**Handling arm for sheet-metal cabinets**

**Who and why**
- Cabinet makers still move folded steel cabinets between line, pallet and floor by hoist, with two people.
- We want a six-axis handling arm on a floor stand, with a gripper for these cabinets. The controller cabinet is a separate project.

**Work**
- Cabinets 790 mm high and 788 mm deep, 980 to 1,880 mm wide in 100 mm steps, up to 35 kg.
- Sets them down level on the floor.
- Payload 180 kg at the tool flange, gripper included, held anywhere in the working range.
- Reach 2,702 mm from the swing axis to the wrist centre; swing ±180°.
- Main axes at least 115°/s, wrist axes at least 175°/s.
- Repeatability 0.1 mm.
- Loss of power or air must not drop the arm or the cabinet.

**Site**
- Base mounting face 440 mm above the floor, like the line's other machines.
- Feet within 2.1 × 1.7 m, anchored to concrete; at most 2,000 kg in all.
- Arm sealed to IP54, wrist to IP67.
- Moved by fork truck.

**Connections**
- Tool flange ISO 9409-1-125-6-M10, so that customers can fit other tools.
- 400 V three-phase motor supply and 24 V from the controller; air at 6 bar.

**Business**
- 1,000 a year.
- Works cost at most €32,000, stand and gripper included.
- We have machining, sheet-metal, welding, painting and assembly shops, and regular suppliers of castings, forgings, extrusions, mouldings, rubber, gears, electronics and drives.

# The design

**What 180 kg does at 2.7 m**

I start with the links. The shoulder stands 325 mm out from the swing axis and 650 mm up; the lower arm is 1,150 mm long, the elbow offset 300 and the forearm 1,225. With the lower arm 14° above level, the wrist centre reaches 325 + 1,150 cos 14° + √(300² + 1,225²) = 2,702 mm. The flange is 225 mm further on.

There the payload alone loads the shoulder with 180 × 9.81 × 2.60 = 4,590 N m. A 5 kW motor of 24 N m through 1:234 at 80% gives 4,490, and the arm's own weight is still to come. So the shoulder needs help. A counterweight on a 0.5 m lever would need about 1.2 t for 5.9 kN m, which breaks the 2,000 kg limit. A gas spring of 24 kN weighs 30 kg. Between the turntable and an eye 725 mm up the arm it is longest with the arm about 20° behind upright, so it pushes the arm back from either side. Fully forward its lever is 244 mm, which gives at least 5.9 kN m and leaves the motor about 3,100 N m by estimate. Fully back the lever is only 122 mm, and the shoulder holds some 6,050. That is over its rating, as reported below.

The elbow carries 180 × 9.81 × 1.486 = 2,624 N m of payload, and about 3,850 with forearm and wrist. Its drive gives 24 × 215 × 0.8, or about 4,120.

**Wrist motors above the elbow**

That leaves 270 N m. Three 10 kg motors at the wrist would take 30 × 9.81 × 1.26 = 370, so they go above the elbow axis, where their lever is small. The price is three nested shafts through the forearm: 60 mm outside for roll, 40 for bend, 18 for twist. The roll reducer sits at the forearm's tip and the tube itself stands still. Mitre gears take bend and twist round the corner, and the controller must correct for their coupling. The twist shaft runs up to 4,900 rpm, so a bearing inside the bend shaft halves its span.

With the load 300 mm beyond the flange, the payload puts at most 180 × 9.81 × 0.525 = 927 N m on roll and bend, against 990 and 1,020 rated. The tilting wrist's own weight comes on top and must be worked out, as roll has only 63 N m left. A 35 kg cabinet hangs 815 mm off the twist axis: 280 N m of 620.

At the flange's 2,927 mm, one arc-minute of lost motion is 0.85 mm. All six axes therefore get bought cycloidal reducers with their own angular-contact bearings. The cost aim decides the motors: one 5 kW type for axes 1 to 3 and one 2 kW type for the wrist, with the ratios doing the matching. All have spring-applied brakes.

**Iron below, aluminium above**

At 1,000 a year, sand casting suits these large hollow links, with patterns instead of dies. Base, turntable and lower arm are ductile iron, the cheap way to stiffness where weight matters less. The lower arm is a cored box, and both its reducer seats are bored in one set-up. Elbow housing and forearm are A356. In iron, the forearm's 7 litres of metal would weigh some 30 kg more and, at a lever of 0.65 m, cost the elbow 190 N m of its 270. The wrist housing and tilting body return to iron, because little room is left round their bores. The castings ask for draft, stock on the machined faces, and cores that can be supported and cleaned out.

Spur gears are case-hardened 16MnCr5, hobbed here and honed by a gear house, since the rims run at up to 20 m/s. Shafts are turned from bar or drawn tube and ground at their seats. Guards are folded sheet.

**A full circle, with cables**

The swing motor stands 160 mm beside the axis and drives a centre gear, so the harness rises through the hollow middle in an acetal liner of 70 mm bore. A fixed stop would take its own width out of ±180°. A lever that the turntable's dog pushes from one buffer to the other gives the full circle. The shoulder's wedges strike replaceable urethane pads.

The harness then loops round the shoulder and climbs a rail on the arm. The tool line follows the forearm and ends on a swivel round the flange, so twist does not wind it up. The encoder backup cells sit behind a hatch at the connector plate and are changed with every plug in place.

**Holding a thin-walled box**

Clamping by friction alone needs 343 N × 2.4 / (2 × 0.3) = 1.4 kN on each thin wall. I use suction. Twelve 76 mm cups at half a bar, with friction 0.3, hold about 820 N in shear, 2.4 times the cabinet's weight. Both figures are assumptions to test. The two jaws slide on ball guides along 2,400 mm extruded beams. Each 40 mm cylinder pulls 633 N, so an adjustable stop takes that force and the wall feels only the squeeze of the bellows. The stops move in 50 mm steps a side, which gives the 100 mm width steps. A centre rest bears on the cabinet's top. Non-return valves, a vacuum reservoir and pilot check valves hold the grip if air fails. But vacuum leaks away in a long outage, so each jaw also needs a spring-closed catch under the cabinet, which swings clear just before set-down; the pair must fit in the 5 kg of payload left. Most of the gripper's plates are laser-cut aluminium.

**The stand**

The worst moment at the base is the shoulder's peak of 13.5 kN m, plus the compressed spring's 29 kN × 0.244 m, plus 670 kg of arm and load at 325 mm: 22.7, so I take 23 kN m. Over rails 960 mm apart, with half of 13 kN of weight, one rail carries 30.5 kN. As a single load between legs 750 mm apart that gives 150 MPa in an 80 × 100 × 4 mm section. A leg sees up to 25 kN of thrust and 17 kN of pull.

Four legs under the base plate would stay under S235's yield of 235 MPa, though the fatigue of the welds must still be worked out. At full forward reach, however, the centre of mass lies about 1,310 kg m / 1,765 kg = 0.74 m ahead of the swing axis, and the middle legs stand at 0.32 m. A third pair at 1.045 m keeps the machine from resting on its anchors in that pose; reaching to the side or rear, it still relies on them. Sawn hollow section and cut plate need no tooling. The 30 mm top plate is milled to 28 under the base after welding, so weld distortion does not reach the base.

**Putting it together**

The stand is welded, milled, drilled and painted, and the base bolted on. Then come the swing reducer, turntable, shoulder reducer and lower arm. The elbow is built on the bench. So is the forearm: the wrist housing is bolted to the roll reducer from behind, enters from the front with the bend and twist shafts, and their wheels follow from the rear. Balancer, harness and gripper come last. Each reducer has grease ports on opposite sides.

**Against the brief**

- Payload held everywhere: met at rest. Forward reach is within rating with the load at the flange face. Stretched out backward with the load 300 mm out, the shoulder holds 6,050 + 180 × 9.81 × 0.3 = 6,580 N m. That asks 6,580 / 234 = 28 N m of the motor's 32 at standstill, and lifting it 6,580 / (234 × 0.8) = 35 of its 75 at peak. The elbow's 3,850 + 530 = 4,380 asks 4,380 / 215 = 20 at rest. Both are over their ratings for steady running, the shoulder by 47% and the elbow by 6%, so motor heat and reducer life must be worked out for a cycle that works there, then tested; if they fall short, the shoulder needs a stronger spring and the elbow a larger drive.
- Reach: met, 2,702 mm.
- Swing: met; the stops lie just past ±180°, and the stronger ones must too.
- Speed: met. The slowest main axis, the shoulder, gives 4,500 / 234 rpm = 115°/s; the slowest wrist axis, bend, is rated at 175°/s.
- Cabinet widths: met, 980 to 1,880 mm in 100 mm steps. Cabinet and gripper weigh about 175 kg without the catches; with them the scales must show at most 180.
- Floor set-down: met in reach, with the wrist centre 1,213 mm up and 2,383 mm out; whether the catches clear the floor is to be tested.
- Mounting height and flange: met, 440 mm and the ISO pattern.
- Feet: met, 1,895 × 1,460 mm of 2,100 × 1,700.
- Mass: met at about 1,750 kg of 2,000, though 10% over my own budget of 1,598.
- Supplies: met; 400 V, 24 V and 6 bar enter at the rear of the base.
- Cabinet held after loss of power or air: missed in a long outage without the catches; to be tested with them.
- Repeatability and IP67: to be tested.
- IP54: not shown; the cable sleeve's open mouth and the connector plate still need seals, then a test.
- Arm held after loss of power or air: to be tested; the brakes' torque isn't specified yet, and the shoulder's must exceed 28 N m.
- Fork truck: four cast brackets with fork windows; lifting to be tested.
- Cost: not costed; the €32,000 must be checked before release. Shared motors, sand castings, iron below the elbow and the stock-section stand serve it.

These weak spots stay open. The gripper meets the forearm past 110° of bend, so the cell must limit that axis, and the buyer must say whether that range will do. The conduits bend tightly at the ends of travel and are wearing parts; their radii must be checked against the maker's limit. The shoulder pads are renewed after a crash.

One is a danger to people. The swing and elbow stops are meant for the drives' peak torque, which no sum shows yet, and don't bear a crash at full speed and load, and an arm that breaks through can strike someone. Their pins, buffers, seats and dogs, and the swing stop's lever with its pivot, must be sized for that crash and tested in it, at some cost in weight. The shoulder's pads and wedges must be worked out for it too.

The model below has neither these stronger stops nor the gripper's catches yet. I release it only with the new stops and catches in it.

design.py (build123d, millimetres) builds the pieces and their assembly, and ends with product, the parts list, where each made piece names the folder of its shop programs. Its other words: bodies: what moves as one, the first standing still; joins: how the copies of a body hold; joints: a tree, each at 0 in the pose drawn; stops: copies that meet at the end of a range; loops: pins that close a linkage; couples: gears, screws, belts and cables; followers: pushed along until they touch; order: each copy with the way it comes from, and how far; show: about six seconds of the product at work; stands: false if it is held, hung or bolted down; mounted: what a wall, door or bench holds; pushed: stays until it is moved on; yearly: how many are made in a year; spec: the ratings, loads, sizes and flows of such a product; drives: what moves each axis; tools: tool points with their payload; harnesses: wires and cables with their ends, holds and runs, cut to length; tolerances: datums, sizes and fits that matter, by piece. Part 1 of 6:

FILE: design.py
"""Six-axis handling arm, 180 kg at 2,702 mm, on its stand, with a two-jaw vacuum gripper."""

import math
from bisect import bisect
from functools import cache
from itertools import accumulate

from build123d import *


# Axes and pose
STAND_HEIGHT = 440
SHOULDER = (325, 650)  # out from axis 1, up from the base face
ARM_LENGTH = 1150
ELBOW_OFFSET = 300
FOREARM_LENGTH = 1225
WRIST_LENGTH = 225
LEAN = 48  # lower arm, back from upright
PITCH = 17  # forearm, above level
ROLL = -90  # the bend reducer lies on top

DRAFT = 1.5
STOCK = 4
LEAD_IN = 0.8
PLAY = 0.02  # in a large milled register: the middle of H7
EASE = 0.1  # where two made pieces slide together by hand
SHEET = 6
O = (0, 0)

# Metric screws: pitch, clearance hole, head, counterbore, key
METRIC = {3: (0.5, 3.4, 5.5, 6.5, 2.5), 4: (0.7, 4.5, 7, 8, 3), 5: (0.8, 5.5, 8.5, 10, 4), 6: (1, 6.6, 10, 11, 5), 8: (1.25, 9, 13, 15, 6),
          10: (1.5, 11, 16, 18, 8), 12: (1.75, 13.5, 18, 20, 10), 16: (2, 17.5, 24, 26, 14), 20: (2.5, 22, 30, 34, 17)}
KEYWAY = {5: (5, 3, 2.3), 6: (6, 3.5, 2.8), 10: (8, 5, 3.3)}  # DIN 6885, by width: height, depth in the shaft, depth in the hub


def polar(r, angle, centre=O):
    return (centre[0] + r * math.cos(math.radians(angle)), centre[1] + r * math.sin(math.radians(angle)))


def ring(pcd, count, centre=O):
    """A bolt circle whose holes straddle the first axis."""
    return [polar(pcd / 2, 360 * (k + 0.5) / count, centre) for k in range(count)]


def grid(us, vs):
    return [(u, v) for u in us for v in vs]


def paired(points):
    return [(u, s * v) for u, v in points for s in (-1, 1)]


def shifted(points, centre):
    return [(u + centre[0], v + centre[1]) for u, v in points]


def oblong(u0, u1, v0, v1, r):
    """The corner circles of a rounded rectangle."""
    return [(u0 + r, v0 + r, r), (u1 - r, v0 + r, r), (u1 - r, v1 - r, r), (u0 + r, v1 - r, r)]


# Servo motors: flange square and thickness, pilot, bolt circle and screw, shaft and its length, key, end screw, ends of stator, brake and encoder
LARGE = dict(square=180, flange=18, pilot=114.3, pcd=200, screw=12, shaft=35, reach=79, collar=10, key=10, end=8, stator=165, brake=215, encoder=262, cap=90)
SMALL = dict(square=130, flange=12, pilot=110, pcd=145, screw=8, shaft=22, reach=55, collar=10, key=6, end=6, stator=125, brake=165, encoder=210, cap=66)
TERMINAL_BOX, POWER_SOCKET, FINS = (124, 72, 36, 112), 107, 40  # of a large motor: the box's reach, width and two ends, the radius of its socket; cooling fins

# Cycloidal reducers, measured back from the carrier's face: carrier, length, case, where the case begins, flange and its two faces, bore,
# screws, the dowel and its places in carrier and case, and radius and diameter of the three grease ways past the crankshafts
REDUCER = {
    "Swing": dict(carrier=340, length=120, case=372, gap=12, flange=440, front=70, back=105, bore=112, case_screw=12, case_holes=ring(410, 16),
                  screw=12, holes=paired([polar(152, 55 + 10 * k) for k in range(8)]), dowel=12, pin=(152, 0), case_pin=(205, 0), ways=(100, 24)),
    "Shoulder": dict(carrier=300, length=130, case=322, gap=15, flange=385, front=35, back=70, bore=60, case_screw=12,
                     case_holes=[polar(176, 360 * k / 33) for k in range(33) if k % 11], screw=16, holes=ring(272, 16), dowel=12, pin=(136, 0), case_pin=(176, 0), ways=(104, 24)),
    "Elbow": dict(carrier=250, length=120, case=272, gap=15, flange=325, front=35, back=65, bore=60, case_screw=12, case_holes=ring(298, 16),
                  screw=12, holes=[polar(r, a + b) for a in (60, 180, 300) for r, b in ((110, -19), (110, -6.5), (110, 6.5), (110, 19), (87, -8.5), (87, 8.5))],
                  dowel=12, pin=polar(110, 88), case_pin=(149, 0), ways=(88, 20)),
    "Roll": dict(carrier=136, length=82, case=152, gap=8, flange=189, front=14, back=32, bore=70, case_screw=8, case_holes=[polar(85.5, 360 * k / 13 - 90) for k in range(1, 13)],
                 screw=8, holes=ring(112, 12), dowel=8, pin=(-56, 0), case_pin=(0, -85.5), diamond=(90, 0), ways=(48, 8)),
    "Bend": dict(carrier=142, length=72, case=180, gap=7, flange=221, front=7, back=21, bore=52, case_screw=8, case_holes=paired([polar(101, 11 + 22 * k) for k in range(7)]),
                 screw=10, holes=paired([polar(56, 21 * k) for k in range(1, 8)]), dowel=8, pin=(56, 0), case_pin=(-101, 0), ways=(35, 10)),
    "Twist": dict(carrier=114, length=58, case=130, gap=6, flange=159, front=11, back=23, bore=26, case_screw=6, case_holes=ring(145, 16),
                  screw=8, holes=ring(100, 12), dowel=8, pin=(-50, 0), case_pin=(72.5, 0), ways=(28, 10)),
}
THROUGH_BOLTED = ("Roll", "Bend")  # from the carrier's rear, where a straight driver reaches the heads
INPUT_COLLAR = {"Roll": 6, "Bend": 58, "Twist": 6}  # behind the carrier's face; it takes the thrust of the input's gear
DOWEL = {8: 16, 12: 30}  # length, by diameter
RATIO = {"Swing": 48, "Shoulder": 234, "Elbow": 215, "Roll": 105, "Bend": 135, "Twist": 111}

# Hard stops of swing and elbow: pins in urethane buffers, which a cast dog meets just past the axis's range
STOP_PIN, BUFFER, BUFFER_BOSS = 40, 64, 36
STOPS = {"Swing": (40, 30), "Arm": (80, 48)}  # the pin's depth in its boss, and its height
# The shoulder's: two wedges on the arm's hub strike urethane pads, which lie flat on the turntable's chin and are renewed after a crash
ARM_SWEEP, OVERRUN = (14, 150), 1  # the lower arm's angles above level, and how far past them it meets a pad
STOP_PAD, STOP_PAD_SCREWS = (45, 100, 45), paired([(0, 25)])
STOP_RADIUS, STOP_PLANE, STOP_SEATS = 232, 162, ((-60, 1), (246, -1))  # each seat's angle about the shoulder, and the way it faces

# Base: z from its mounting face
FOOT, FOOT_HEIGHT = 625, 35
FOOT_PADS = [(-285, -135), (195, 280)]  # along its side edges
DRUM, DECK = 570, 205
BOX_REAR, BOX_FRONT, BOX_FAR, BOX_TOP = -450, -305, 200, 255
BOX_MIDDLE = (BOX_FAR - FOOT // 2) / 2
BASE_BOLTS = paired([(-245, 272), (-203, 272), (228, 270), (270, 228)])
BASE_DOWELS = [(-160, -283), (-160, 283)]
PLATE_SCREWS = shifted(grid((-232, 232), (22, 92, 162, 232)) + grid((-78, 78), (22, 232)), (BOX_MIDDLE, 0))
BOX_THREADS = grid((-415, -355), (-275, -215))  # on the connector box, for the user's cable clamp
STOP_PIVOT, STOP_BUFFERS = (-410, 0), paired([(-350, 86.5)])
LEVER_LENGTH, LEVER_TIP, LEVER_SWING = 175, 17, 26  # lying on either buffer, the lever still offers the returning dog its flank
SWING_DRAIN, SWING_DRAIN_FACE = (0, DECK - 20), 281
SLEEVE, SLEEVE_BORE, SLEEVE_END, SLEEVE_SEAL = 90, 80, DECK - 45, DECK - 32

# Turntable: the base's coordinates
SWING_FACE = DECK + REDUCER["Swing"]["back"]
TABLE, TABLE_UNDER, TABLE_TOP = 520, 324, 384
TABLE_SEAT = 370
SWING_GEARS = (2.5, 102, 26)  # module, wheel, pinion
SWING_MOTOR = (-SWING_GEARS[0] * (SWING_GEARS[1] + SWING_GEARS[2]) / 2, 0)
SWING_MOTOR_FACE = 440
PINION_ROOM, PINION_WALL = 80, 10  # the cored grease room of the swing pinion, and the hub's wall round it
SHOULDER_FACE = -40  # y of the reducer's carrier
SHOULDER_MOTOR_FACE = -5
SHOULDER_BOSS = 412
PILOT = 8  # depth of the recess that centres a main carrier
EARS, EAR_FACE, EAR_HEIGHT, EAR_PITCH = (-222, 186), 262, 354, 96
TABLE_PADS = ((-35, 35), (440, 490))  # for the user's equipment, on the far side: x and z of their threads
SPRING_PIVOT = (410, 415)
SPRING_FACE, SPRING_PLANE = 218, 275  # out from the arm's middle plane
SPRING_SOCKET = 62  # depth of the bore for each of the spring's pins
CREST, CREST_HOLES = 888, shifted(grid((-28, 28), (223,)), SHOULDER)  # the block on the shoulder's boss, which takes a limit switch
SHOULDER_INLET = polar(REDUCER["Shoulder"]["ways"][0], 0, SHOULDER)
SLEEVE_SCREWS = ring(108, 4)
GUARD_SCREWS = [(-25, -96), (35, -96)]
FENDER_SCREWS = [(-15, -222), (75, -222)]
SWING_PLUGS = paired([(82, 90)])
TABLE_TIE, TABLE_TIE_FACE = (-205, -195), 379

# Lower arm: x along it, y to its back, z out from the middle plane
ELBOW = (ARM_LENGTH, 0)
ARM_PARTING = 196
ARM_SEAT = REDUCER["Shoulder"]["back"] - SHOULDER_FACE
ELBOW_FACE = 193
ARM_TOP = 295
SPRING_EYE = (725, -15)
ARM_WINDOWS = [(340, 0), (570, 0)]
WINDOW_FACE = 104
WINDOW_SCREWS = ring(112, 4)
RAIL_SEAT, RAIL_SCREWS = 280, grid((865,), (-22, 22))
CLUSTER_FLOOR = 277
ELBOW_DOG = polar(200, 155, ELBOW)
SHOULDER_PLUGS = [polar(138, -110), polar(138, 70)]
ELBOW_PLUG = polar(88, 120, ELBOW)
ARM_PADS = [(935, "-Y", -146), (935, "+Y", 146), (690, "+Y", 143)]  # for the user's hose clips

# Elbow housing and forearm: x along the forearm, z up from axis 3 in the housing and from axis 4 in the forearm
AXIS = (0, ELBOW_OFFSET)
ELBOW_SEAT = REDUCER["Elbow"]["back"] - ELBOW_FACE
ELBOW_MOTOR_FACE = -43
MOTOR_WALL, FOREARM_SEAT, FOREARM_FLANGE, FOREARM_END = 135, 285, 305, 1000
FOREARM_SPIGOT, FOREARM_REAR = 170, 262
FOREARM_SCREWS, FOREARM_DOWEL = ring(226, 16), (113, 0)
WRIST_MODULE, WRIST_CENTRES = 2, 90
WRIST_DRIVES = {"Twist": (210, 40, 160), "Bend": (330, 45, 190), "Roll": (90, 50, 212)}  # where the motor stands, the wheel's teeth, x of its rear face
GEAR_WIDTH = 16
ELBOW_BUFFERS, ELBOW_BUFFER_SEAT = [polar(200, a) for a in (-11, 137)], ELBOW_SEAT + 4
CORE_PLUG = (212, 78)
CORE_PLUG_FACES = (("-Y", -114), ("+Y", 106))
HOOD_SEAT, HOOD_SCREWS = 460, grid((150,), (-68, 68))
GEAR_ROOM_PLUGS = [(-150, (232, 262)), (-140, (232, 352))]
ELBOW_PAD, FOREARM_PAD = (212, 468), (478, 88)  # for the user's equipment: x, and z of the face
ROLL_FACE = FOREARM_END + REDUCER["Roll"]["back"]
ROLL_PLUG, ROLL_PLUG_FACE, BULGE_PAD = (925, 0), 93, 101  # the forearm's second pad lies on its bulge
ELBOW_OUTLET = (0, -108)
ROLL_SEAL = 895
FOREARM_TIES = [(470, -81), (720, -72)]  # x, and y of the seat

# Wrist: from its centre, z along the bend axis
STALK_REAR = ROLL_FACE - FOREARM_LENGTH
STALK_FLANGE = STALK_REAR + 20
STALK_PAD, MARK = 76, (STALK_REAR + 8, 0)  # the roll axis's zero mark, under its cover
MARK_SCREWS = paired([(0, 11)])
STALK_BEARING = -107
BEND_FACE = 55
CAP_SEAT = BEND_FACE + REDUCER["Bend"]["back"]
CASE_SEAT, CASE_FLOOR, COVER_SEAT = -72, -86, -110  # the seat leaves 7 of iron under the twist reducer's register
TRANSFER_TEETH = 28
IDLER = (WRIST_MODULE * TRANSFER_TEETH, 0)
SECOND_SHAFT = (2 * IDLER[0], 0)
CROSS_BEARINGS, CROSS_MOUTH = -64, -34  # floor and mouth of the bore for two bearings and their spacer
CASE_SPIGOT, CASE_BOSS = 56, 76  # locates the gear case in the tilting body
TWIST_FACE = 208
NOSE_END = TWIST_FACE - REDUCER["Twist"]["back"]
CAP_SCREWS, CAP_DOWELS = paired([(134, 11), (139, 32), (138, 54)]), paired([(120, 42)])
CASE_SCREWS = paired([(121, 43), (141, 33)])
COVER_SCREWS = paired([(-54, 30), (5, 62), (78, 52)]) + [(150, 0)]
CAP_TOP, CAP_PLUG, CAP_PLUG_FACE = 143, (70, 0), 140
BARREL_PLUG_FACE, ROLL_OUTLET, ROLL_OUTLET_FACE = 63, (STALK_REAR + 10, 0), 75
COVER_PLUGS, COVER_PLUG_FACE = [(-22, 0), (SECOND_SHAFT[0], 20)], COVER_SEAT - 9
TWIST_OUTLET = (REDUCER["Twist"]["ways"][0], 0)
FORK_SPIGOT, FORK_BEARING = 70, CASE_SEAT - 17
NOSE_PLUG, NOSE_PLUG_FACE = (128, 0), 46
NOSE_FLAT = 82  # on each side, to clear the stalk's flange at the ends of the bend
FLANGE_PILOT, FLANGE_BORE, FLANGE_SCREWS, FLANGE_DOWEL = 160, 80, ring(125, 6), (62.5, 0)  # ISO 9409-1-125-6-M10

# Shafts and gears
TIGHT = {14: 14.04, 30: 30.04, 32: 32.05, 40: 40.04, 50: 50.07, 54: 54.06, 115: 115.08}  # ground press seats, by their bore
TIGHT_IN_ALLOY = 40.07  # a stop pin in aluminium, which grows away from it when warm
SNUG, SLIP = 0.01, 0.03  # a bearing's seat over its bore (k5); a sliding or bonded seat under it
# The spur gears run at up to 20 m/s, so a gear house power-hones their flanks to ISO 1328 grade 6 after hardening
BACKLASH, FLANK_STOCK = 0.06, 0.05  # modules off each finished tooth; what the hob leaves on a flank
BEVEL = {"Large": dict(module=2.5, teeth=26, face=11, bore=32, hub=48, front=27.5, back=65, key=6),
         "Small": dict(module=2, teeth=22, face=9, bore=15, hub=28, front=17.5, back=34, key=5)}  # front and back from the apex
MITRE_LIP, MITRE_KEY = (29.5, 33.8), 54  # of the large gear: bore and face of the lip that keeps the twist shaft's bearing, and the middle of the key behind that seat
SHIM = 0.5  # behind each mitre gear, chosen at assembly to set its backlash
END_ROOM = 1.5  # behind a floating bearing: the aluminium forearm grows 0.35 more than the steel shafts in it
SLEEVE_SEAT = 384
SWING_WHEEL = (12, 36)  # over the carrier's face
TWIST_SHAFT = (MOTOR_WALL + 9, 176, FOREARM_LENGTH - 43, FOREARM_LENGTH - 18)  # ends and shoulders
TWIST_BAR, TWIST_SOCKET, STEADY = 18, (212, 244), 675  # the steady bearing halves the twist shaft's span
BEND_SHAFT = (185, 210, 222, FOREARM_LENGTH + STALK_BEARING, FOREARM_LENGTH - 65, FOREARM_LENGTH - 43)
BEND_TUBE, BEND_BORE, BEND_SOCKET = 40, 22, (STEADY + 7, STEADY + 47)
ROLL_SHAFT = (224, FOREARM_REAR + 18, ROLL_SEAL - 10, ROLL_FACE - 111, ROLL_FACE - 80)
ROLL_TRACK = 58
TRANSFER_FACE = COVER_SEAT + 4
IDLER_BEARING = (15, 28, 7)
END_PLATE, END_WASHER, PINION_RECESS = 8, 4.5, 16  # under the screw of a pinion and of a journal, thick enough for its full preload
CIRCLIPS = {15: (14.3, 1), 32: (30.3, 1.5)}  # DIN 471, by shaft: groove and thickness
CROSS_SHAFT = (TRANSFER_FACE - 3, CROSS_BEARINGS, CROSS_MOUTH, -18)
SHAFT_KEYS = {"Twist": (15, 5, 12, (165, FOREARM_LENGTH - 26)), "Bend": (32, 6, 14, (200, FOREARM_LENGTH - MITRE_KEY)), "Roll": (54, 6, 14, (242, ROLL_FACE - 95)),
              "Cross": (15, 5, 12, (TRANSFER_FACE + 12, -26))}  # seat, key width and length, places
SPRING_ROD, SPRING_CAP_SCREWS = 45, ring(106, 6)

# Guards and clamps
CONDUIT, CONDUIT_BORE, TOOL_CONDUIT = 48, 36, 31  # the grey conduit of the arm's harness, and the tool line's black one
BUNDLES = {"Inner": [(0, 36)], "Conduit": [(8, CONDUIT + 1), (-27, 16)]}  # the bores of a clamp: offset, diameter
CLAMP_HEIGHT, CLAMP_SCREWS, TIE_HEIGHT = {"Inner": 25, "Conduit": 33}, {"Inner": paired([(0, 35)]), "Conduit": [(-25, -30), (25, 30)]}, 9
HANGER_SEAT, HANGER_SCREWS, HANGER_FLOOR, HANGER_CLAMP = DECK - 44, grid((-140, -100), (-125,)), 50, (-275, -50)
RAIL_FACE, RAIL_CLAMPS, RAIL_SHEET = 385, (352, 790), 8
BRACKET_ANGLE, BRACKET_FACE, BRACKET_WEB, HOOD_SIDE = 115, -335, 290, -165
BRACKET_SCREWS = paired([(258, 26)])
BRACKET_CLAMPS, BRACKET_SKEW = (130, -212), 11  # the first is turned, to spread the bend of the folded elbow
GUARD_SIDE, GUARD_CLAMP = -64, (-10, 530)
RIDGE, ROOF_SLOPE, ROOF_LENGTH, ROOF_FAR, ROOF_SHEET = (-42, 662), 30, 195, 80, 3  # x and z of the bend from which the guard's roof falls toward the shoulder
FENDER_SIDE, FENDER_CLAMP, FENDER_RISE = -398, (205, 478), 42  # the clamp points up into the loop round the shoulder
SOCKETS = {"Power": (-140, 92), "Encoder": (-95, 165)}
SOCKET_SCREWS, SOCKET_WINDOW = grid((-65, 65), (-16, 16)), (112, 35)  # bulkhead housing, size 24 B
AIR_INLET = (20, 190)
EARTH_STUD = (-225, 170)
TOOL_OUTLETS = {"Air": (-82, 345), "Signal": (-82, 380)}
BOARD, BOARD_SIZE, BOARD_SCREWS, BOARD_HEIGHT = (70, 105), (150, 104), grid((-69, 69), (-46, 46)), 20
BATTERY_HATCH, HATCH_SIZE, BATTERY_COVER_SCREWS = (BOARD[0] + 30, BOARD[1]), (84, 74), grid((-50, 50), (-30, 30))
CELLS, CELL_HOLDER_SCREWS = paired([(4, 20)]), [(2.75, -6), (49.23, 6)]  # Keystone 2460, on the board's outward face

# Gripper: x out of the flange, y along the beams
ADAPTER = 25
BAR, BAR_WIDTH, FRAME_HEIGHT = 25, 60, 430
CENTRE_BARS, CROSS_BARS = 180, (550, 860, 1170)
BEAM_LENGTH, BEAM_DEPTH, BEAM_HEIGHT, BEAM_LEVEL = 2400, 60, 80, 175
BEAM_FRONT = ADAPTER + BAR + BEAM_DEPTH
BEAM_MIDDLE = BEAM_FRONT - BEAM_DEPTH / 2
ADAPTER_SCREWS = (-115, -60, 0, 60, 115)
BAR_SCREWS = grid((-15, 15), (-BEAM_LEVEL, BEAM_LEVEL))
END_SCREWS = grid((-21, 21), (-31, 31))
GUIDE_MIDDLE, GUIDE_SCREWS = 650, range(-480, 481, 60)
CARRIAGES, CARRIAGE_HEIGHT, CARRIAGE_SCREWS = (360, 450), 30, grid((-18, 18), (-16, 16))
CARRIAGE_THREAD = 6  # HGH20CA
SLIDE, SLIDE_EDGE, PLATE, JAW_PLATE = BEAM_FRONT + CARRIAGE_HEIGHT, CARRIAGES[0] - 35, 15, 20
CABINET = (260, 1048, 490, -1210, -420)  # front, back, half width, bottom, top
CUP_HEIGHT, CUP_SQUEEZE, CUP_STUD, CUP_FITTING = 55, 6, JAW_PLATE + 13, 16  # the height is the squeezed one
FORK_SIDE = CABINET[2] + CUP_HEIGHT + JAW_PLATE
BLOCK, BLOCK_LEVELS = (95, 60, 56), (-175, 150)
BLOCK_SIDE_SCREWS, BLOCK_SCREWS = grid((24, 82), (-16, 16)), grid((-15, 15), (0,))
JAW_SCREWS = grid((495, 545), (-175, 140))
JAW_SPARE_HOLES = grid((495, 520, 545), (-122, 195))  # for a lower cabinet
LARGE_CUPS = [(520, z) for z in (250, -25, -310)]
SMALL_CUPS = [(520, -470), (520, -565), (520, -660), (520, -795), (598, -835), (668, -875)]
CYLINDER_LEVEL, CYLINDER_AXIS, STROKE = 45, ADAPTER + BAR + 27, 600
CYLINDER_FOOT = 34  # from its axis to the screws of its two saddles
CYLINDER_SCREWS = grid((-CYLINDER_FOOT, CYLINDER_FOOT), (-CENTRE_BARS, CENTRE_BARS))
CYLINDER_FRONT, CYLINDER_CAP, PISTON = 215, 55, 20  # from the gripper's middle; lengths of an end cap and of the piston
CYLINDER_REAR, PISTON_HOME = CYLINDER_FRONT - STROKE - 2 * CYLINDER_CAP - PISTON, CYLINDER_FRONT - STROKE - CYLINDER_CAP
# Each cylinder draws its slide against a closing stop of its own. The stops centre the cabinet, and a jaw bears only the 100 N that squeeze its six bellows
CLOSING_STOP, CLOSING_BLOCK, CLOSING_SCREWS = 297, (24, BEAM_HEIGHT, 50), paired([(0, 28)])
CLOSING_STATIONS = range(CLOSING_STOP, CLOSING_STOP + 451, 50)  # threads for the blocks, for cabinets from 980 to 1,880 wide
ABSORBER = 58  # long, pushed home; its thread sets the grip 5 either way
OVERTRAVEL = 35  # of the stroke is left at the stop, so that the piston never bottoms
LUG, LUG_SCREWS = 405, paired([(12.5, 12)])
# The centre rest: a web across both beams. Its toe and its shoe, which slides along a block and is clamped to the cabinet's height, bear on the cabinet's top
REST_SIDE, REST_WEB, REST_BOTTOM = -130, 12, CABINET[4] + 20
REST_FACE = REST_SIDE - REST_WEB
REST_BLOCK, REST_BLOCK_CORNER = (60, 215, 25), (352, -335)
SHOE_CLAMPS, SHOE_TRAVEL, SHOE_PADS, TOE_PAD = grid((433,), (-228, -362)), 20, (345, 455), 286
# What is screwed to the web: thickness and screws
ON_WEB = {"Rest arm": (PLATE, grid((195, 250), (-228, -256)) + grid((282, 304), (-242,))), "Rest finger": (PLATE, grid((278, 308), (-333,))), "Rest block": (REST_BLOCK[2], grid((366, 398), (-140,))),
          "Rest bar": (PLATE, grid((300, 360), (138, 168))), "Rest strip": (PLATE, grid((534,), (-50, 60, 190)))}
REST_SCREWS, TOE_SCREWS = grid((363, 401), (-272, -322)), grid((274, 308), (-372,))
VALVE_SCREWS = grid((-20, 80), (192,))
DUCT_TIE, SLIDE_TIE = (ADAPTER + BAR + 6, 760), 500
# Each fork carries a tee, a filter for the large cups, and a union and hand valve for the small ones: place, and reach and angles of the ports
FORK_FITTINGS = {"Vacuum tee": ((280, 142), 20, (120, 0, -120)), "Vacuum filter": ((358, 142), 38, (180, 0)), "Vacuum union": ((284, -88), 20, (120, -60)), "Vacuum valve": ((388, -148), 26, (180, 0))}
PORT_HEIGHT = 15
# The tool line ends on a swivel round the tool flange, so that axis 6 turns without winding it up
SWIVEL, SWIVEL_TRACK, SWIVEL_ENDS = 200, 180, (NOSE_END + 2, WRIST_LENGTH - 13, WRIST_LENGTH - 5)  # diameters; x of its rear, of the rotor's flange and of the adapter plate
SWIVEL_SEAT, SWIVEL_ANCHOR, SWIVEL_SCREWS = -84, (NOSE_END - 11, 0), grid((-108, 108), (-30, 30))
SPOUT_ROOT, SPOUT_RAKE, SPOUT_LENGTH, SWIVEL_OUTLET = (190, -28, 120), 30, 85, (22, 114)

# Stand: z up from the floor
STAND_PLATE, STAND_STOCK, STAND_FOOT = 28, 30, 20
TUBE, RAIL_HEIGHT, TUBE_WALL = 80, 100, 4
LEGS_X, LEGS_Y = (-430, 320, 1045), 480
LEG_LENGTH = STAND_HEIGHT - STAND_PLATE - RAIL_HEIGHT - STAND_FOOT


# ---- Sculpted bodies

def cross_section(x, y0, y1, z0, z1, n, mid, slope):
    """The outline across X at x: y0 to y1 wide at height mid, z0 to z1 high. n: 2 an ellipse, 3 full, 6 nearly square; (above, below) if they differ. Both halves lean in from mid by slope, the draft."""
    y, half, edges = (y0 + y1) / 2, (y1 - y0) / 2, []
    for high, power in zip((z1 - mid, z0 - mid), n if isinstance(n, tuple) else (n, n)):
        lean = min(slope * abs(high), 0.6 * half)
        turns = [k * math.pi / 400 for k in range(401)]
        rise = [abs(math.sin(t)) ** (2 / power) if 0 < k < 400 else 0 for k, t in enumerate(turns)]
        fine = [Vector(x, y + (half - lean * r) * math.copysign(abs(math.cos(t)) ** (2 / power), math.cos(t)), mid + high * r) for t, r in zip(turns, rise)]
        run = [0, *accumulate((b - a).length for a, b in zip(fine, fine[1:]))]
        spots = [(bisect(run, s := run[-1] * k / 12) - 1, s) for k in range(1, 12)]
        points = [fine[0], *(fine[i] + (fine[i + 1] - fine[i]) * ((s - run[i]) / (run[i + 1] - run[i])) for i, s in spots), fine[-1]]
        ways = [Vector(0, -lean, way * high).normalized() * (run[-1] / 12) for way in (1, -1)]
        edges.append(Edge.make_spline(points, ways, parameters=list(range(13)), scale=False))
    return Wire(edges)


def rounded(s, depth, how):
    """Rows that close the end s over depth: a "dome", a barrel about "y" or "z" (which narrows at its tip, for draft), or "flat" with an edge of that radius."""
    x, y0, y1, z0, z1, n, mid = s
    y, out = (y0 + y1) / 2, []
    for f in (0.12, 0.2, 0.3, 0.4, 0.5, 0.6, 0.7, 0.8, 0.87, 0.93, 0.97, 0.99, 1):
        fy, fz = {"dome": (f, f), "y": (1, f), "z": (f, 1 - (1 - f) ** 4 * 1.3), "flat": (1, 1)}[how]
        edge = abs(depth) * (1 - f) * (how == "flat")
        out.append((x + depth * (1 - math.sqrt(1 - f * f)), y + (y0 - y) * fy + edge, y + (y1 - y) * fy - edge, mid + (z0 - mid) * fz + edge, mid + (z1 - mid) * fz - edge, n, mid))
    return out


def even(rows):
    """Rows at even steps, on curves that pass through the given ones and never overshoot them: a loft through uneven sections bulges."""
    flat = [(*r[:5], *(r[5] if isinstance(r[5], tuple) else (r[5], r[5])), r[6]) for r in rows]
    steps = [math.hypot(b[0] - a[0], max(abs(v - u) for u, v in zip(a[1:5], b[1:5]))) for a, b in zip(flat, flat[1:])]
    rates = [[(v - u) / h for u, v in zip(a, b)] for a, b, h in zip(flat, flat[1:], steps)]
    slopes = [rates[0], *([2 * p * q / (p + q) if p * q > 0 else 0 for p, q in zip(a, b)] for a, b in zip(rates, rates[1:])), rates[-1]]
    out, count = [], min(max(round(sum(steps) / 15), 20), 40)
    for i in range(count):
        s, k = i * sum(steps) / (count - 1), 0
        while k < len(steps) - 1 and s > steps[k]:
            s, k = s - steps[k], k + 1
        t, h = s / steps[k], steps[k]
        r = [(1 + 2 * t) * (1 - t) ** 2 * a + t * (1 - t) ** 2 * h * p + t * t * (3 - 2 * t) * b + t * t * (t - 1) * h * q for a, b, p, q in zip(flat[k], flat[k + 1], slopes[k], slopes[k + 1])]
        out.append((*r[:5], (r[5], r[6]), r[7]))
    return out


def laid(rows, wall, start, end, past):
    rows = [(*r[:5], r[5] if len(r) > 5 else 2.5, r[6] if len(r) > 6 else (r[3] + r[4]) / 2) for r in rows]
    if wall:
        slope = lambda k, i: (rows[min(k + 1, len(rows) - 1)][i] - rows[max(k - 1, 0)][i]) / (rows[min(k + 1, len(rows) - 1)][0] - rows[max(k - 1, 0)][0])
        rows = [(r[0], *(r[i] + wall * math.hypot(1, slope(k, i)) * (1 if i % 2 else -1) for i in range(1, 5)), *r[5:]) for k, r in enumerate(rows)]
    for way, how in ((1, start), (-1, end)):
        first, rest = (rows[0], rows[1:]) if way > 0 else (rows[-1], rows[-2::-1])
        first = (first[0] + way * (wall if how else -past * bool(wall)), *first[1:])
        rows = ((rounded(first, way * max(how[0] - wall, 1), how[1]) if how else [first]) + rest)[::way]
    return even(rows)


def body(rows, wall=0.0, start=None, end=None, at=Plane.XY):
    """A smooth solid along X through rows (x, y0, y1, z0, z1, n, mid), drafted from mid. start, end: (depth, kind) closes that end. With wall: the room inside."""
    rows = laid(rows, wall, start, end, 0)
    near = [(rows[max(k - 1, 0)], rows[min(k + 1, len(rows) - 1)]) for k in range(len(rows))]
    steep = [min(math.hypot(1, max(abs(b[1] - a[1]), abs(b[2] - a[2])) / (b[0] - a[0])), 4) for a, b in near]
    return Solid.make_loft([at * cross_section(*r, math.tan(math.radians(DRAFT)) * s) for r, s in zip(rows, steep)])


# ---- Sketches and features. A side ("+Z", "-Y") is the way a face looks, a level its coordinate that way, and (u, v) the other two coordinates.

FEATURES = []  # the machined features of the piece being built, from which its programs are written


def point(side, level, at=O):
    return Vector({"X": (level, *at), "Y": (at[0], level, at[1]), "Z": (*at, level)}[side[-1]])


def sign(side):
    return -1 if side[0] == "-" else 1


def plane(side, level, at=O):
    return Plane(point(side, level, at), x_dir=point(side, 0, (1, 0)), z_dir=point(side, sign(side)))


def tangents(circles):
    """For circles (u, v, r) in anticlockwise order: the angles at which a band round them meets and leaves each. A negative r is a hollow corner."""
    leave = [math.degrees(math.atan2(b[1] - a[1], b[0] - a[0]) - math.acos((a[2] - b[2]) / math.dist(a[:2], b[:2]))) for a, b in zip(circles, circles[1:] + circles[:1])]
    return [(a, a + (b - a) % 360 - 360 * (c[2] < 0)) for c, a, b in zip(circles, leave[-1:] + leave, leave)]


def outline(side, level, circles):
    """A closed sketch of arcs and the lines tangent to them."""
    if len(circles) == 1:
        return Wire.make_circle(circles[0][2], plane(side, level, circles[0][:2]))
    arcs = [[point(side, level, polar(r, t, (u, v))) for t in (a, (a + b) / 2, b)] for (u, v, r), (a, b) in zip(circles, tangents(circles))]
    return Wire([e for arc, following in zip(arcs, arcs[1:] + arcs[:1]) for e in (Edge.make_three_point_arc(*arc), Edge.make_line(arc[2], following[0]))])


def prism(side, level, circles, height):
    return Solid.extrude(Face(outline(side, level, circles)), point(side, sign(side) * height))


def pad(axis, circles, low, parting, high, radii=(0, 0)):
    """An outline extruded both ways from the parting with draft; radii round its low and high edges."""
    slope = math.tan(math.radians(DRAFT))
    solid = Solid.make_loft([outline(axis, h, [(u, v, r - slope * abs(h - parting)) for u, v, r in circles]) for h in sorted({low, min(max(parting, low), high), high})], ruled=True)
    for level, r in zip((low, high), radii):
        if r:
            solid = solid.fillet(r, solid.edges().filter_by_position(getattr(Axis, axis), level - 0.01, level + 0.01))
    return solid


def barrel(axis, centre, profile, seam=0):
    """A revolve of the profile (level, diameter, corner radius), closed on its axis."""
    corners = [point(axis, p[0], polar(p[1] / 2, seam, centre)) for p in [(profile[0][0], 0), *profile, (profile[-1][0], 0)]]
    face = Face(Wire.make_polygon(corners))
    for corner, p in zip(corners[1:], profile):
        if len(p) > 2:
            face = face.fillet_2d(p[2], [face.vertices().sort_by_distance(corner)[0]])
    return Solid.revolve(face, 360, Axis(point(axis, 0, centre), point(axis, 1)))


def remove(side, level, points, profile):
    """Cuts a revolve (height over the level, diameter) at each point."""
    tool = barrel("Z", O, [p for p in profile if p[1]]) if profile[0][1] else Solid.revolve(
        Face(Wire.make_polygon([(d / 2, 0, z) for z, d in [*profile, (profile[-1][0], 0)]])), 360, Axis.Z)
    add([plane(side, level, p).location * tool for p in points], mode=Mode.SUBTRACT)


def faced(side, level):
    """Mills off all that stands beyond the level."""
    FEATURES.append(dict(kind="face", side=side, level=level))
    add(prism(side, level, [(0, 0, 3000)], 200), mode=Mode.SUBTRACT)


def milled(side, level, circles, rise):
    """A flat or pocket with its floor at the level."""
    FEATURES.append(dict(kind="pocket", side=side, level=level, circles=circles, rise=rise))
    add(prism(side, level, circles, rise), mode=Mode.SUBTRACT)


def bored(side, level, centre, d, depth):
    """A fitting bore with a lead-in at its mouth."""
    FEATURES.append(dict(kind="bore", side=side, level=level, centre=centre, d=d, depth=depth))
    remove(side, level, [centre], [(-depth, d), (-LEAD_IN, d), (0, d + 2 * LEAD_IN)])


def spigot(side, level, centre, d, around, rise):
    """A round register with a lead-in, standing on a face at the level."""
    FEATURES.append(dict(kind="spigot", side=side, level=level, centre=centre, d=d, around=around, rise=rise))
    waste = barrel("Z", O, [(0, around), (rise, around)]) - barrel("Z", O, [(0, d), (rise - LEAD_IN, d), (rise, d - 2 * LEAD_IN)])
    add(plane(side, level, centre).location * waste, mode=Mode.SUBTRACT)


def back_faced(side, level, centre, d, around, width):
    """The back of a flange, cut from its rim down to d."""
    FEATURES.append(dict(kind="back", side=side, level=level, centre=centre, d=d, around=around, width=width))
    add(prism(side, level, [(*centre, around)], -width) - prism(side, level, [(*centre, d / 2)], -width), mode=Mode.SUBTRACT)


def spot_faced(side, level, points, d, rise):
    """Counterbores with their floors at the level."""
    FEATURES.append(dict(kind="spot", side=side, level=level, points=points, d=d, rise=rise))
    remove(side, level, points, [(0, d), (rise, d)])


def tip(d, angle=140):
    return d / 2 / math.tan(math.radians(angle / 2))  # of a drill


def drilled(side, level, points, d, depth):
    FEATURES.append(dict(kind="drill", side=side, level=level, points=points, d=d, depth=depth))
    remove(side, level, points, [(-depth - tip(d), 0), (-depth, d), (0, d)])


def reamed(side, level, points, d, depth, run_out=1.5, angle=140):
    drill = d - (0.1 if d <= 10 else 0.2)
    FEATURES.append(dict(kind="ream", side=side, level=level, points=points, d=d, depth=depth, drill=drill, drilled=depth + run_out))
    remove(side, level, points, [(-depth - run_out - tip(drill, angle), 0), *[(-depth - run_out, drill), (-depth, drill)] * bool(run_out), (-depth, d), (0, d)])


def tapped(side, level, points, d, depth, pitch=None, hole=None):
    """Threads at their major diameter, over a core hole that goes three pitches further."""
    pitch = pitch or METRIC[d][0]
    hole = hole or depth + 3 * pitch
    FEATURES.append(dict(kind="tap", side=side, level=level, points=points, d=d, depth=depth, pitch=pitch, drill=d - pitch, drilled=hole))
    remove(side, level, points, [(-hole - tip(d - pitch), 0), (-hole, d - pitch), (-depth, d - pitch), (-depth, d), (0, d)])


def tapped_aslant(face, points, d, depth):
    with Locations(face):
        tapped("+Z", 0, points, d, depth)
    FEATURES[-1]["face"] = face


def grease_port(side, level, points, hole, rise=25, thread=12):
    spot_faced(side, level, points, 18, rise)
    tapped(side, level, points, 10, thread, pitch=1, hole=hole)  # M10 x 1


def taper_port(side, level, at, hole):
    """For a plug that seals on its thread"""
    tapped(side, level, [at], 10, 14, pitch=1, hole=hole)


def motor_holes(side, level, centre, motor):
    """Blind, so that no grease passes the O-ring."""
    tapped(side, level, ring(motor["pcd"], 4, centre), motor["screw"], 1.5 * motor["screw"] + 3, hole=1.5 * motor["screw"] + 5)


def motor_seat(side, level, centre, motor, depth):
    bored(side, level, centre, motor["pilot"], depth)
    motor_holes(side, level, centre, motor)


def pin_seats(side, level, points, kind):
    for at in points:
        bored(side, level, at, STOP_PIN, STOPS[kind][0] + 1)


def spring_socket(side, level, at, thread):
    """For a balancer pin. The screw that keeps the eye's bearing passes through the pin into the floor, and draws its collar home"""
    bored(side, level, at, 50, SPRING_SOCKET)
    tapped(side, level - sign(side) * SPRING_SOCKET, [at], 12, thread)


def pin_core(at, low, high):
    """Along Y through a stop pin's boss, which would be too heavy to cast solid."""
    return pad("Y", [(*at, STOP_PIN / 2 - 3.5)], low, 0, high)


def dowel_hole(side, level, at, d):
    reamed(side, level, [at], d, DOWEL[d] / 2 + 0.5, 1.5 * (d <= 10))


def dowel_slot(side, level, at, d, centre=O):
    """Clocks a reducer's case or carrier, which its register centres: long toward the axis, and cut in the register's set-up."""
    ends = [polar(math.hypot(*at) + s, math.degrees(math.atan2(at[1], at[0])), centre) for s in (-1.5, 1.5)]
    milled(side, level - sign(side) * (DOWEL[d] / 2 + 0.5), [(*p, d / 2 + PLAY) for p in ends], DOWEL[d] / 2 + 0.5)


def zero_mark(side, level, at):
    """One of two holes across a joint, which take the mastering gauge when the axis stands at zero"""
    reamed(side, level, [at], 6, 8)


def tie_seat(side, level, at, thread=12):
    spot_faced(side, level, [at], 32, 6)
    tapped(side, level, [at], 5, thread)


def turned(start, outside, inside=(), edge=0.5):
    """Revolves steps (diameter, up to z) about Z from the start, with chamfered edges."""
    def contour(steps, way):
        corners, z = [], start
        for k, (d, end) in enumerate(steps):
            for level, other, lead in ((z, k - 1, edge), (end, k + 1, -edge)):
                proud = edge and (other in (-1, len(steps)) or way * (d - steps[other][0]) > 3 * edge)
                corners += [(d - 2 * way * edge, level), (d, level + lead)][::1 if lead > 0 else -1] if proud else [(d, level)]
            z = end
        return corners

    outer, inner = contour(outside, 1), contour(inside, -1)
    FEATURES.append(dict(kind="turn", outer=outer, inner=inner, start=start, outside=outside, inside=inside))
    corners = outer + (inner[::-1] or [(0, outside[-1][1]), (0, start)])
    revolve(Face(Wire.make_polygon([(-d / 2, 0, z) for d, z in corners])), Axis.Z)


def grooved(d, z):
    """For a circlip that bears on a face at z."""
    floor, thickness = CIRCLIPS[d]
    FEATURES.append(dict(kind="groove", d=d, floor=floor, span=(z - thickness - 0.1, z)))
    add(prism("-Z", z, [(0, 0, d)], thickness + 0.1) - prism("-Z", z, [(0, 0, floor / 2)], thickness + 0.1), mode=Mode.SUBTRACT)


def key_seat(d, width, length, z):
    milled("+X", d / 2 - KEYWAY[width][1], [(0, z + s * (length - width) / 2, width / 2) for s in (-1, 1)], KEYWAY[width][1] + 0.5)


def broached(d, width, z0, z1):
    reach = d / 2 + KEYWAY[width][2]
    FEATURES.append(dict(kind="broach", width=width, reach=reach, span=(z0, z1)))
    add(Solid.make_box(reach, width, z1 - z0, Plane((0, -width / 2, z0))), mode=Mode.SUBTRACT)


def half_gap(module, teeth, r):
    """Half the angle of an involute tooth gap at the radius r."""
    involute = lambda a: math.tan(a) - a
    pressure = math.radians(20)
    return math.degrees((math.pi / 2 + BACKLASH) / teeth - involute(pressure) + involute(math.acos(min(1, module * teeth / 2 * math.cos(pressure) / r))))


def hobbed(module, teeth, z0, z1):
    """Cuts spur teeth, as finished; one of them is centred on +X."""
    FEATURES.append(dict(kind="hob", module=module, teeth=teeth, span=(z0, z1)))
    radii = [module * (teeth / 2 + k) for k in (-1.25, -0.7, 0.2, 1.1)]
    left, right = ([point("Z", z0, polar(r, s * half_gap(module, teeth, r))) for r in radii] for s in (1, -1))
    gap = Face(Wire([Edge.make_three_point_arc(*left[1:]), Edge.make_three_point_arc(*right[1:]),
                     *(Edge.make_line(*ends) for ends in (left[:2], right[:2], (left[0], right[0]), (left[3], right[3])))]))
    with PolarLocations(0, teeth, 180 / teeth):
        add(Solid.extrude(gap, (0, 0, z1 - z0)), mode=Mode.SUBTRACT)


def blanked(sketch, thickness):
    """A flat piece cut from plate."""
    FEATURES.append(dict(kind="blank", face=sketch.face(), thickness=thickness))
    extrude(sketch, thickness, dir=(0, 0, 1))


def folded(corners, thickness, y0, y1, radius=None):
    """Sheet bent along its middle line (x, z); the usual inside radius is one thickness."""
    radius = radius or thickness
    FEATURES.append(dict(kind="fold", corners=corners, thickness=thickness, radius=radius))
    ends = [Vector(x, y0, z) for x, z in corners]
    ways = [(b - a).normalized() for a, b in zip(ends, ends[1:])]
    normals = [Vector(-w.Z, 0, w.X) for w in ways]
    mitres = [(a + b) / (1 + a.dot(b)) for a, b in zip(normals[:1] + normals, normals + normals[-1:])]
    skins = {s: [p + m * (s * thickness / 2) for p, m in zip(ends, mitres)] for s in (1, -1)}
    face = Face(Wire.make_polygon(skins[1] + skins[-1][::-1]))
    for s, skin in skins.items():
        for corner, normal, way in zip(skin[1:], normals, ways[1:]):
            face = face.fillet_2d(radius + thickness * (s * normal.dot(way) < 0), [face.vertices().sort_by_distance(corner)[0]])
    extrude(face, y1 - y0, dir=(0, 1, 0))


def pierced(side, level, points, d, depth=6):
    """Holes that come with the blank, or with a bought part."""
    remove(side, level, points, [(-depth, d), (0.5, d)])


def trimmed(side, level, corners, depth):
    add(Solid.extrude(Face(Wire.make_polygon([point(side, level, c) for c in corners])), point(side, -sign(side) * depth)), mode=Mode.SUBTRACT)


# ---- Castings. Each has a form (the outside with its machining stock) and a room (what its cores leave hollow).

@cache
def base_form():
    half = FOOT / 2
    with BuildPart() as form:
        add(pad("Z", oblong(BOX_FRONT - 30, half, -half + 2, half - 2, 30), -STOCK, -STOCK, FOOT_HEIGHT + 2, (0, 5)))
        add(pad("Z", [(0, 0, DRUM / 2)], -STOCK, -STOCK, DECK + STOCK, (0, 12)))
        add(pad("Z", oblong(BOX_FRONT - 20, -120, -222, 222, 25), -STOCK, -STOCK, DECK - 10, (0, 10)))  # cable tunnel
        add(pad("Z", oblong(BOX_FRONT - 40, -262, -240, 180, 25), -STOCK, -STOCK, BOX_TOP - 14, (0, 10)))
        add(pad("Z", oblong(BOX_REAR - 10, BOX_FRONT, -half - 2, BOX_FAR + 2, 18), -STOCK, -STOCK, BOX_TOP + 2, (0, 8)))  # connector box
        add(pad("Z", oblong(200, half - 12, -95, 95, 20), -STOCK, -STOCK, DECK - 10, (0, 8)))  # zero-mark pad
        add([pad("Z", oblong(*span, -half - 3, half + 3, 6), -STOCK, -STOCK, FOOT_HEIGHT - 10) for span in FOOT_PADS])
        split(bisect_by=Plane.YZ.offset(BOX_REAR))  # the core forms this face, without draft
    return form.part


@cache
def base_room():
    with BuildPart() as room:
        add(pad("Z", [(0, 0, DRUM / 2 - 15)], -40, -STOCK, DECK - 34, (0, 20)))
        add(pad("Z", [(0, 0, 52)], 100, 100, DECK))
        add(pad("Z", [(0, 0, REDUCER["Swing"]["case"] / 2 - STOCK)], DECK - 14, DECK - 14, DECK + 40))
        add(pad("Z", oblong(BOX_FRONT - 60, -200, -205, 165, 25), 14, -STOCK, DECK - 26, (8, 12)))
        add(pad("Z", oblong(BOX_FRONT - 4, -135, -209, 209, 20), 12, -STOCK, DECK - 24, (8, 12)) - pad("Z", [(0, 0, 232)], DECK - 36, DECK, DECK))
        add(pad("Z", oblong(BOX_FRONT - 50, -276, -226, 167, 16), DECK - 60, -STOCK, BOX_TOP - 28, (8, 8)))
        add(pad("Z", oblong(BOX_REAR + 18, BOX_FRONT - 12, -FOOT / 2 + 10, BOX_FAR - 10, 20), 11, -STOCK, BOX_TOP - 12, (8, 8)))
        add(prism("-X", BOX_REAR + 40, oblong(BOX_MIDDLE - 215, BOX_MIDDLE + 215, 38, 216, 20), 70))  # window
        add(pad("Z", [(*STOP_PIVOT, 22)], BOX_TOP - 26, BOX_TOP, BOX_TOP, (5, 0)), mode=Mode.SUBTRACT)
        add([pad("Z", [(*at, 31)], BOX_TOP - STOPS["Swing"][0] - 8, BOX_TOP, BOX_TOP, (8, 0)) for at in STOP_BUFFERS], mode=Mode.SUBTRACT)
        add(pad("Z", [(0, 0, 72)], SLEEVE_SEAL - 7, DECK - 30, DECK - 30) - pad("Z", [(0, 0, 52)], 100, 100, DECK), mode=Mode.SUBTRACT)  # shoulder of the lip seal
        add(pad("Z", [(*at, 14) for at in HANGER_SCREWS], HANGER_SEAT - 3, DECK - 30, DECK - 30), mode=Mode.SUBTRACT)
    return room.part


def make_base():
    swing = REDUCER["Swing"]
    with BuildPart() as base:
        add(base_form())
        add(base_room(), mode=Mode.SUBTRACT)
        faced("-Z", 0)
        # The far dowel only clocks the base: its slot is long toward the near one
        milled("-Z", FOOT_HEIGHT + 1, [(*p, 10 + PLAY) for p in shifted(paired([(0, 1.5)]), BASE_DOWELS[1])], FOOT_HEIGHT + 1)
        milled("-Z", HANGER_SEAT, [(*at, 27) for at in HANGER_SCREWS], 5)
        tapped("-Z", HANGER_SEAT, HANGER_SCREWS, 6, 12)
        milled("+Z", DECK, [(0, 0, swing["flange"] / 2 + 12)], 8)
        bored("+Z", DECK, O, swing["case"] + PLAY, 18)
        bored("+Z", DECK - 18, O, 115, DECK - 18 - SLEEVE_SEAL)  # lip seal
        tapped("+Z", DECK, swing["case_holes"], 12, 24)
        dowel_slot("+Z", DECK, swing["case_pin"], swing["dowel"])
        taper_port("+Y", SWING_DRAIN_FACE, SWING_DRAIN, SWING_DRAIN_FACE - swing["case"] / 2 + 12)
        zero_mark("+X", 297, (0, DECK - 35))
        spot_faced("+Z", FOOT_HEIGHT, BASE_BOLTS, 38, 6)
        drilled("+Z", FOOT_HEIGHT, BASE_BOLTS, 22, FOOT_HEIGHT + 1)
        spot_faced("+Z", FOOT_HEIGHT, BASE_DOWELS, 26, 6)
        reamed("+Z", FOOT_HEIGHT, BASE_DOWELS[:1], 20, FOOT_HEIGHT + 1)
        milled("+Z", BOX_TOP, oblong(BOX_REAR - 20, BOX_FRONT + 10, -125, 125, 12), 9)
        pin_seats("+Z", BOX_TOP, STOP_BUFFERS, "Swing")
        tapped("+Z", BOX_TOP, [STOP_PIVOT], 16, 24)
        tapped("+Z", BOX_TOP + 2, BOX_THREADS, 6, 7)
        tapped("-X", BOX_REAR, PLATE_SCREWS, 6, 14)
    return base.part

# x, bottom, top, far side, near side, fullness, parting
SHELL = [(x, low, high, -far, 44, (7, 3.6), 0) for x, low, high, far in (
    (-235, 300, 620, 195), (-120, 255, 700, 236), (0, 235, 772, 252), (150, 255, 826, 244), (325, 326, 846, 200), (410, 332, 812, 172), (496, 338, 770, 150))]


def table_blank(extra=0):
    """The wedge that gives the disc its draft from the parting."""
    return pad("Y", oblong(-600, 600, TABLE_UNDER + extra, TABLE_TOP + 1000 * bool(extra), 15), -TABLE / 2 - 20, 0, TABLE / 2 + 20)


def stop_seat(angle, facing):
    """The face under a shoulder pad, which leans with the chin's draft."""
    return plane("-Y", -STOP_PLANE, SHOULDER).location * Rot(Z=angle) * Pos(STOP_RADIUS, 0, 0) * Rot(X=facing * (DRAFT - 90))


@cache
def turntable_bosses():
    """What stands in the hollow of the shell: motor pad, shoulder boss, the chin that carries the gas spring, and the sleeve's boss."""
    half = LARGE["square"] / 2 + 4
    chin = pad("Y", [(*SPRING_PIVOT, 80), (240, 428, 40), (224, 354, 24)], -SPRING_FACE - STOCK, 0, 12, (10, 8))
    chin -= [stop_seat(angle, facing) * prism("+Z", 0, oblong(-90, 90, *sorted((facing * (STOP_PAD[1] / 2 + 6), -facing * 90)), 4), 90) for angle, facing in STOP_SEATS]
    return [pad("Y", oblong(SWING_MOTOR[0] - half, SWING_MOTOR[0] + half, TABLE_UNDER + 15, SWING_MOTOR_FACE + STOCK + 2, 12), -half, 0, half, (8, 8)),
            barrel("Y", SHOULDER, [(SHOULDER_FACE - PILOT - STOCK, SHOULDER_BOSS - 3), (0, SHOULDER_BOSS), (135, SHOULDER_BOSS - 8, 120), (208, SHOULDER_BOSS - 42, 8)], seam=-90),
            chin - barrel("Y", SHOULDER, [(-230, SHOULDER_BOSS + 8), (SHOULDER_FACE - PILOT - 2, SHOULDER_BOSS)], seam=90),
            barrel("Z", O, [(TABLE_SEAT, 132), (SLEEVE_SEAT + STOCK, 122)])]


@cache
def turntable_form():
    with BuildPart() as form:
        add(body(SHELL, start=(60, "dome"), end=(45, "dome"), at=Plane.XZ) & table_blank(3))
        add(prism("+Z", 300, [(0, 0, TABLE / 2)], 100) & table_blank())
        add(prism("+Z", 280, [(0, 0, 204), (*SWING_MOTOR, PINION_ROOM / 2 + PINION_WALL)], 70) & pad("Y", oblong(-300, 300, SWING_FACE - PILOT - 9, 360, 15), -220, 0, 220))  # hub
        add(turntable_bosses())
        for x in EARS:
            add(pad("Y", oblong(x - 76, x + 76, TABLE_UNDER - 3, TABLE_TOP + 3, 18), -EAR_FACE - STOCK, 0, EAR_FACE + STOCK))
        add([pad("Y", [(x, z, 15) for z in TABLE_PADS[1]], 240, 240, EAR_FACE + STOCK) for x in TABLE_PADS[0]])
        add(pad("Y", oblong(SHOULDER[0] - 50, SHOULDER[0] + 50, CREST - 55, CREST, 6), SHOULDER_FACE - PILOT, 0, 4))
        # The dog of the swing stop, whose flanks lie flat on the lever
        add(Solid.make_loft([outline("Y", y, oblong(262 + abs(y) / 36, front, BOX_TOP + 5 + abs(y) / 36, 350, 4)) for y, front in ((-45, 278), (-18, 318), (0, 318.5), (18, 318), (45, 278))], ruled=True))
    return form.part


@cache
def turntable_well():
    """The open bay for the swing motor and the harness."""
    bay = prism("+Z", TABLE_SEAT + 6, [(0, -22, 148), (0, 40, 148), (-190, 62, 76), (-190, -62, 76)], 520)
    return bay & pad("Y", oblong(-400, 400, 300, 880, 15), -200, 0, 200)


@cache
def motor_recess():
    return barrel("Y", SHOULDER, [(0, 330, 4), (270, 345)], seam=-90)


def gear_room():
    return barrel("Z", O, [(SWING_FACE - 75, 20), (SWING_FACE - 55, 261), (SWING_FACE + 34, 261, 3), (SWING_FACE + 34, 132), (SWING_FACE + 51, 132), (SWING_FACE + 51, 82), (420, 82)], seam=90)


@cache
def turntable_room():
    motor_pad, _, chin, sleeve_boss = turntable_bosses()
    with BuildPart() as room:
        add(body(SHELL, 13, start=(60, "dome"), end=(45, "dome"), at=Plane.XZ))
        split(bisect_by=Plane.XY.offset(TABLE_SEAT + 6))
        add(barrel("Y", SHOULDER, [(-60, 354), (270, 372)], seam=-90), mode=Mode.SUBTRACT)
        add([chin, pad("Y", oblong(262, 560, 690, 880, 10), -60, -60, 260)], mode=Mode.SUBTRACT)
        add([turntable_well(), pad("Y", oblong(100, 190, 560, 640, 25), 50, 50, 130, (10, 10))])  # with the window for the shoulder motor's cables
        add([motor_pad, sleeve_boss], mode=Mode.SUBTRACT)
        add(barrel("Z", SWING_MOTOR, [(SWING_FACE + 8, PINION_ROOM, 3), (SWING_MOTOR_FACE + 20, 104)]))  # for the pinion
        add([gear_room(), pad("Y", [(408, 391, 42), (290, 388, 41)], -136, 0, 40, (12, 12))])
    return room.part
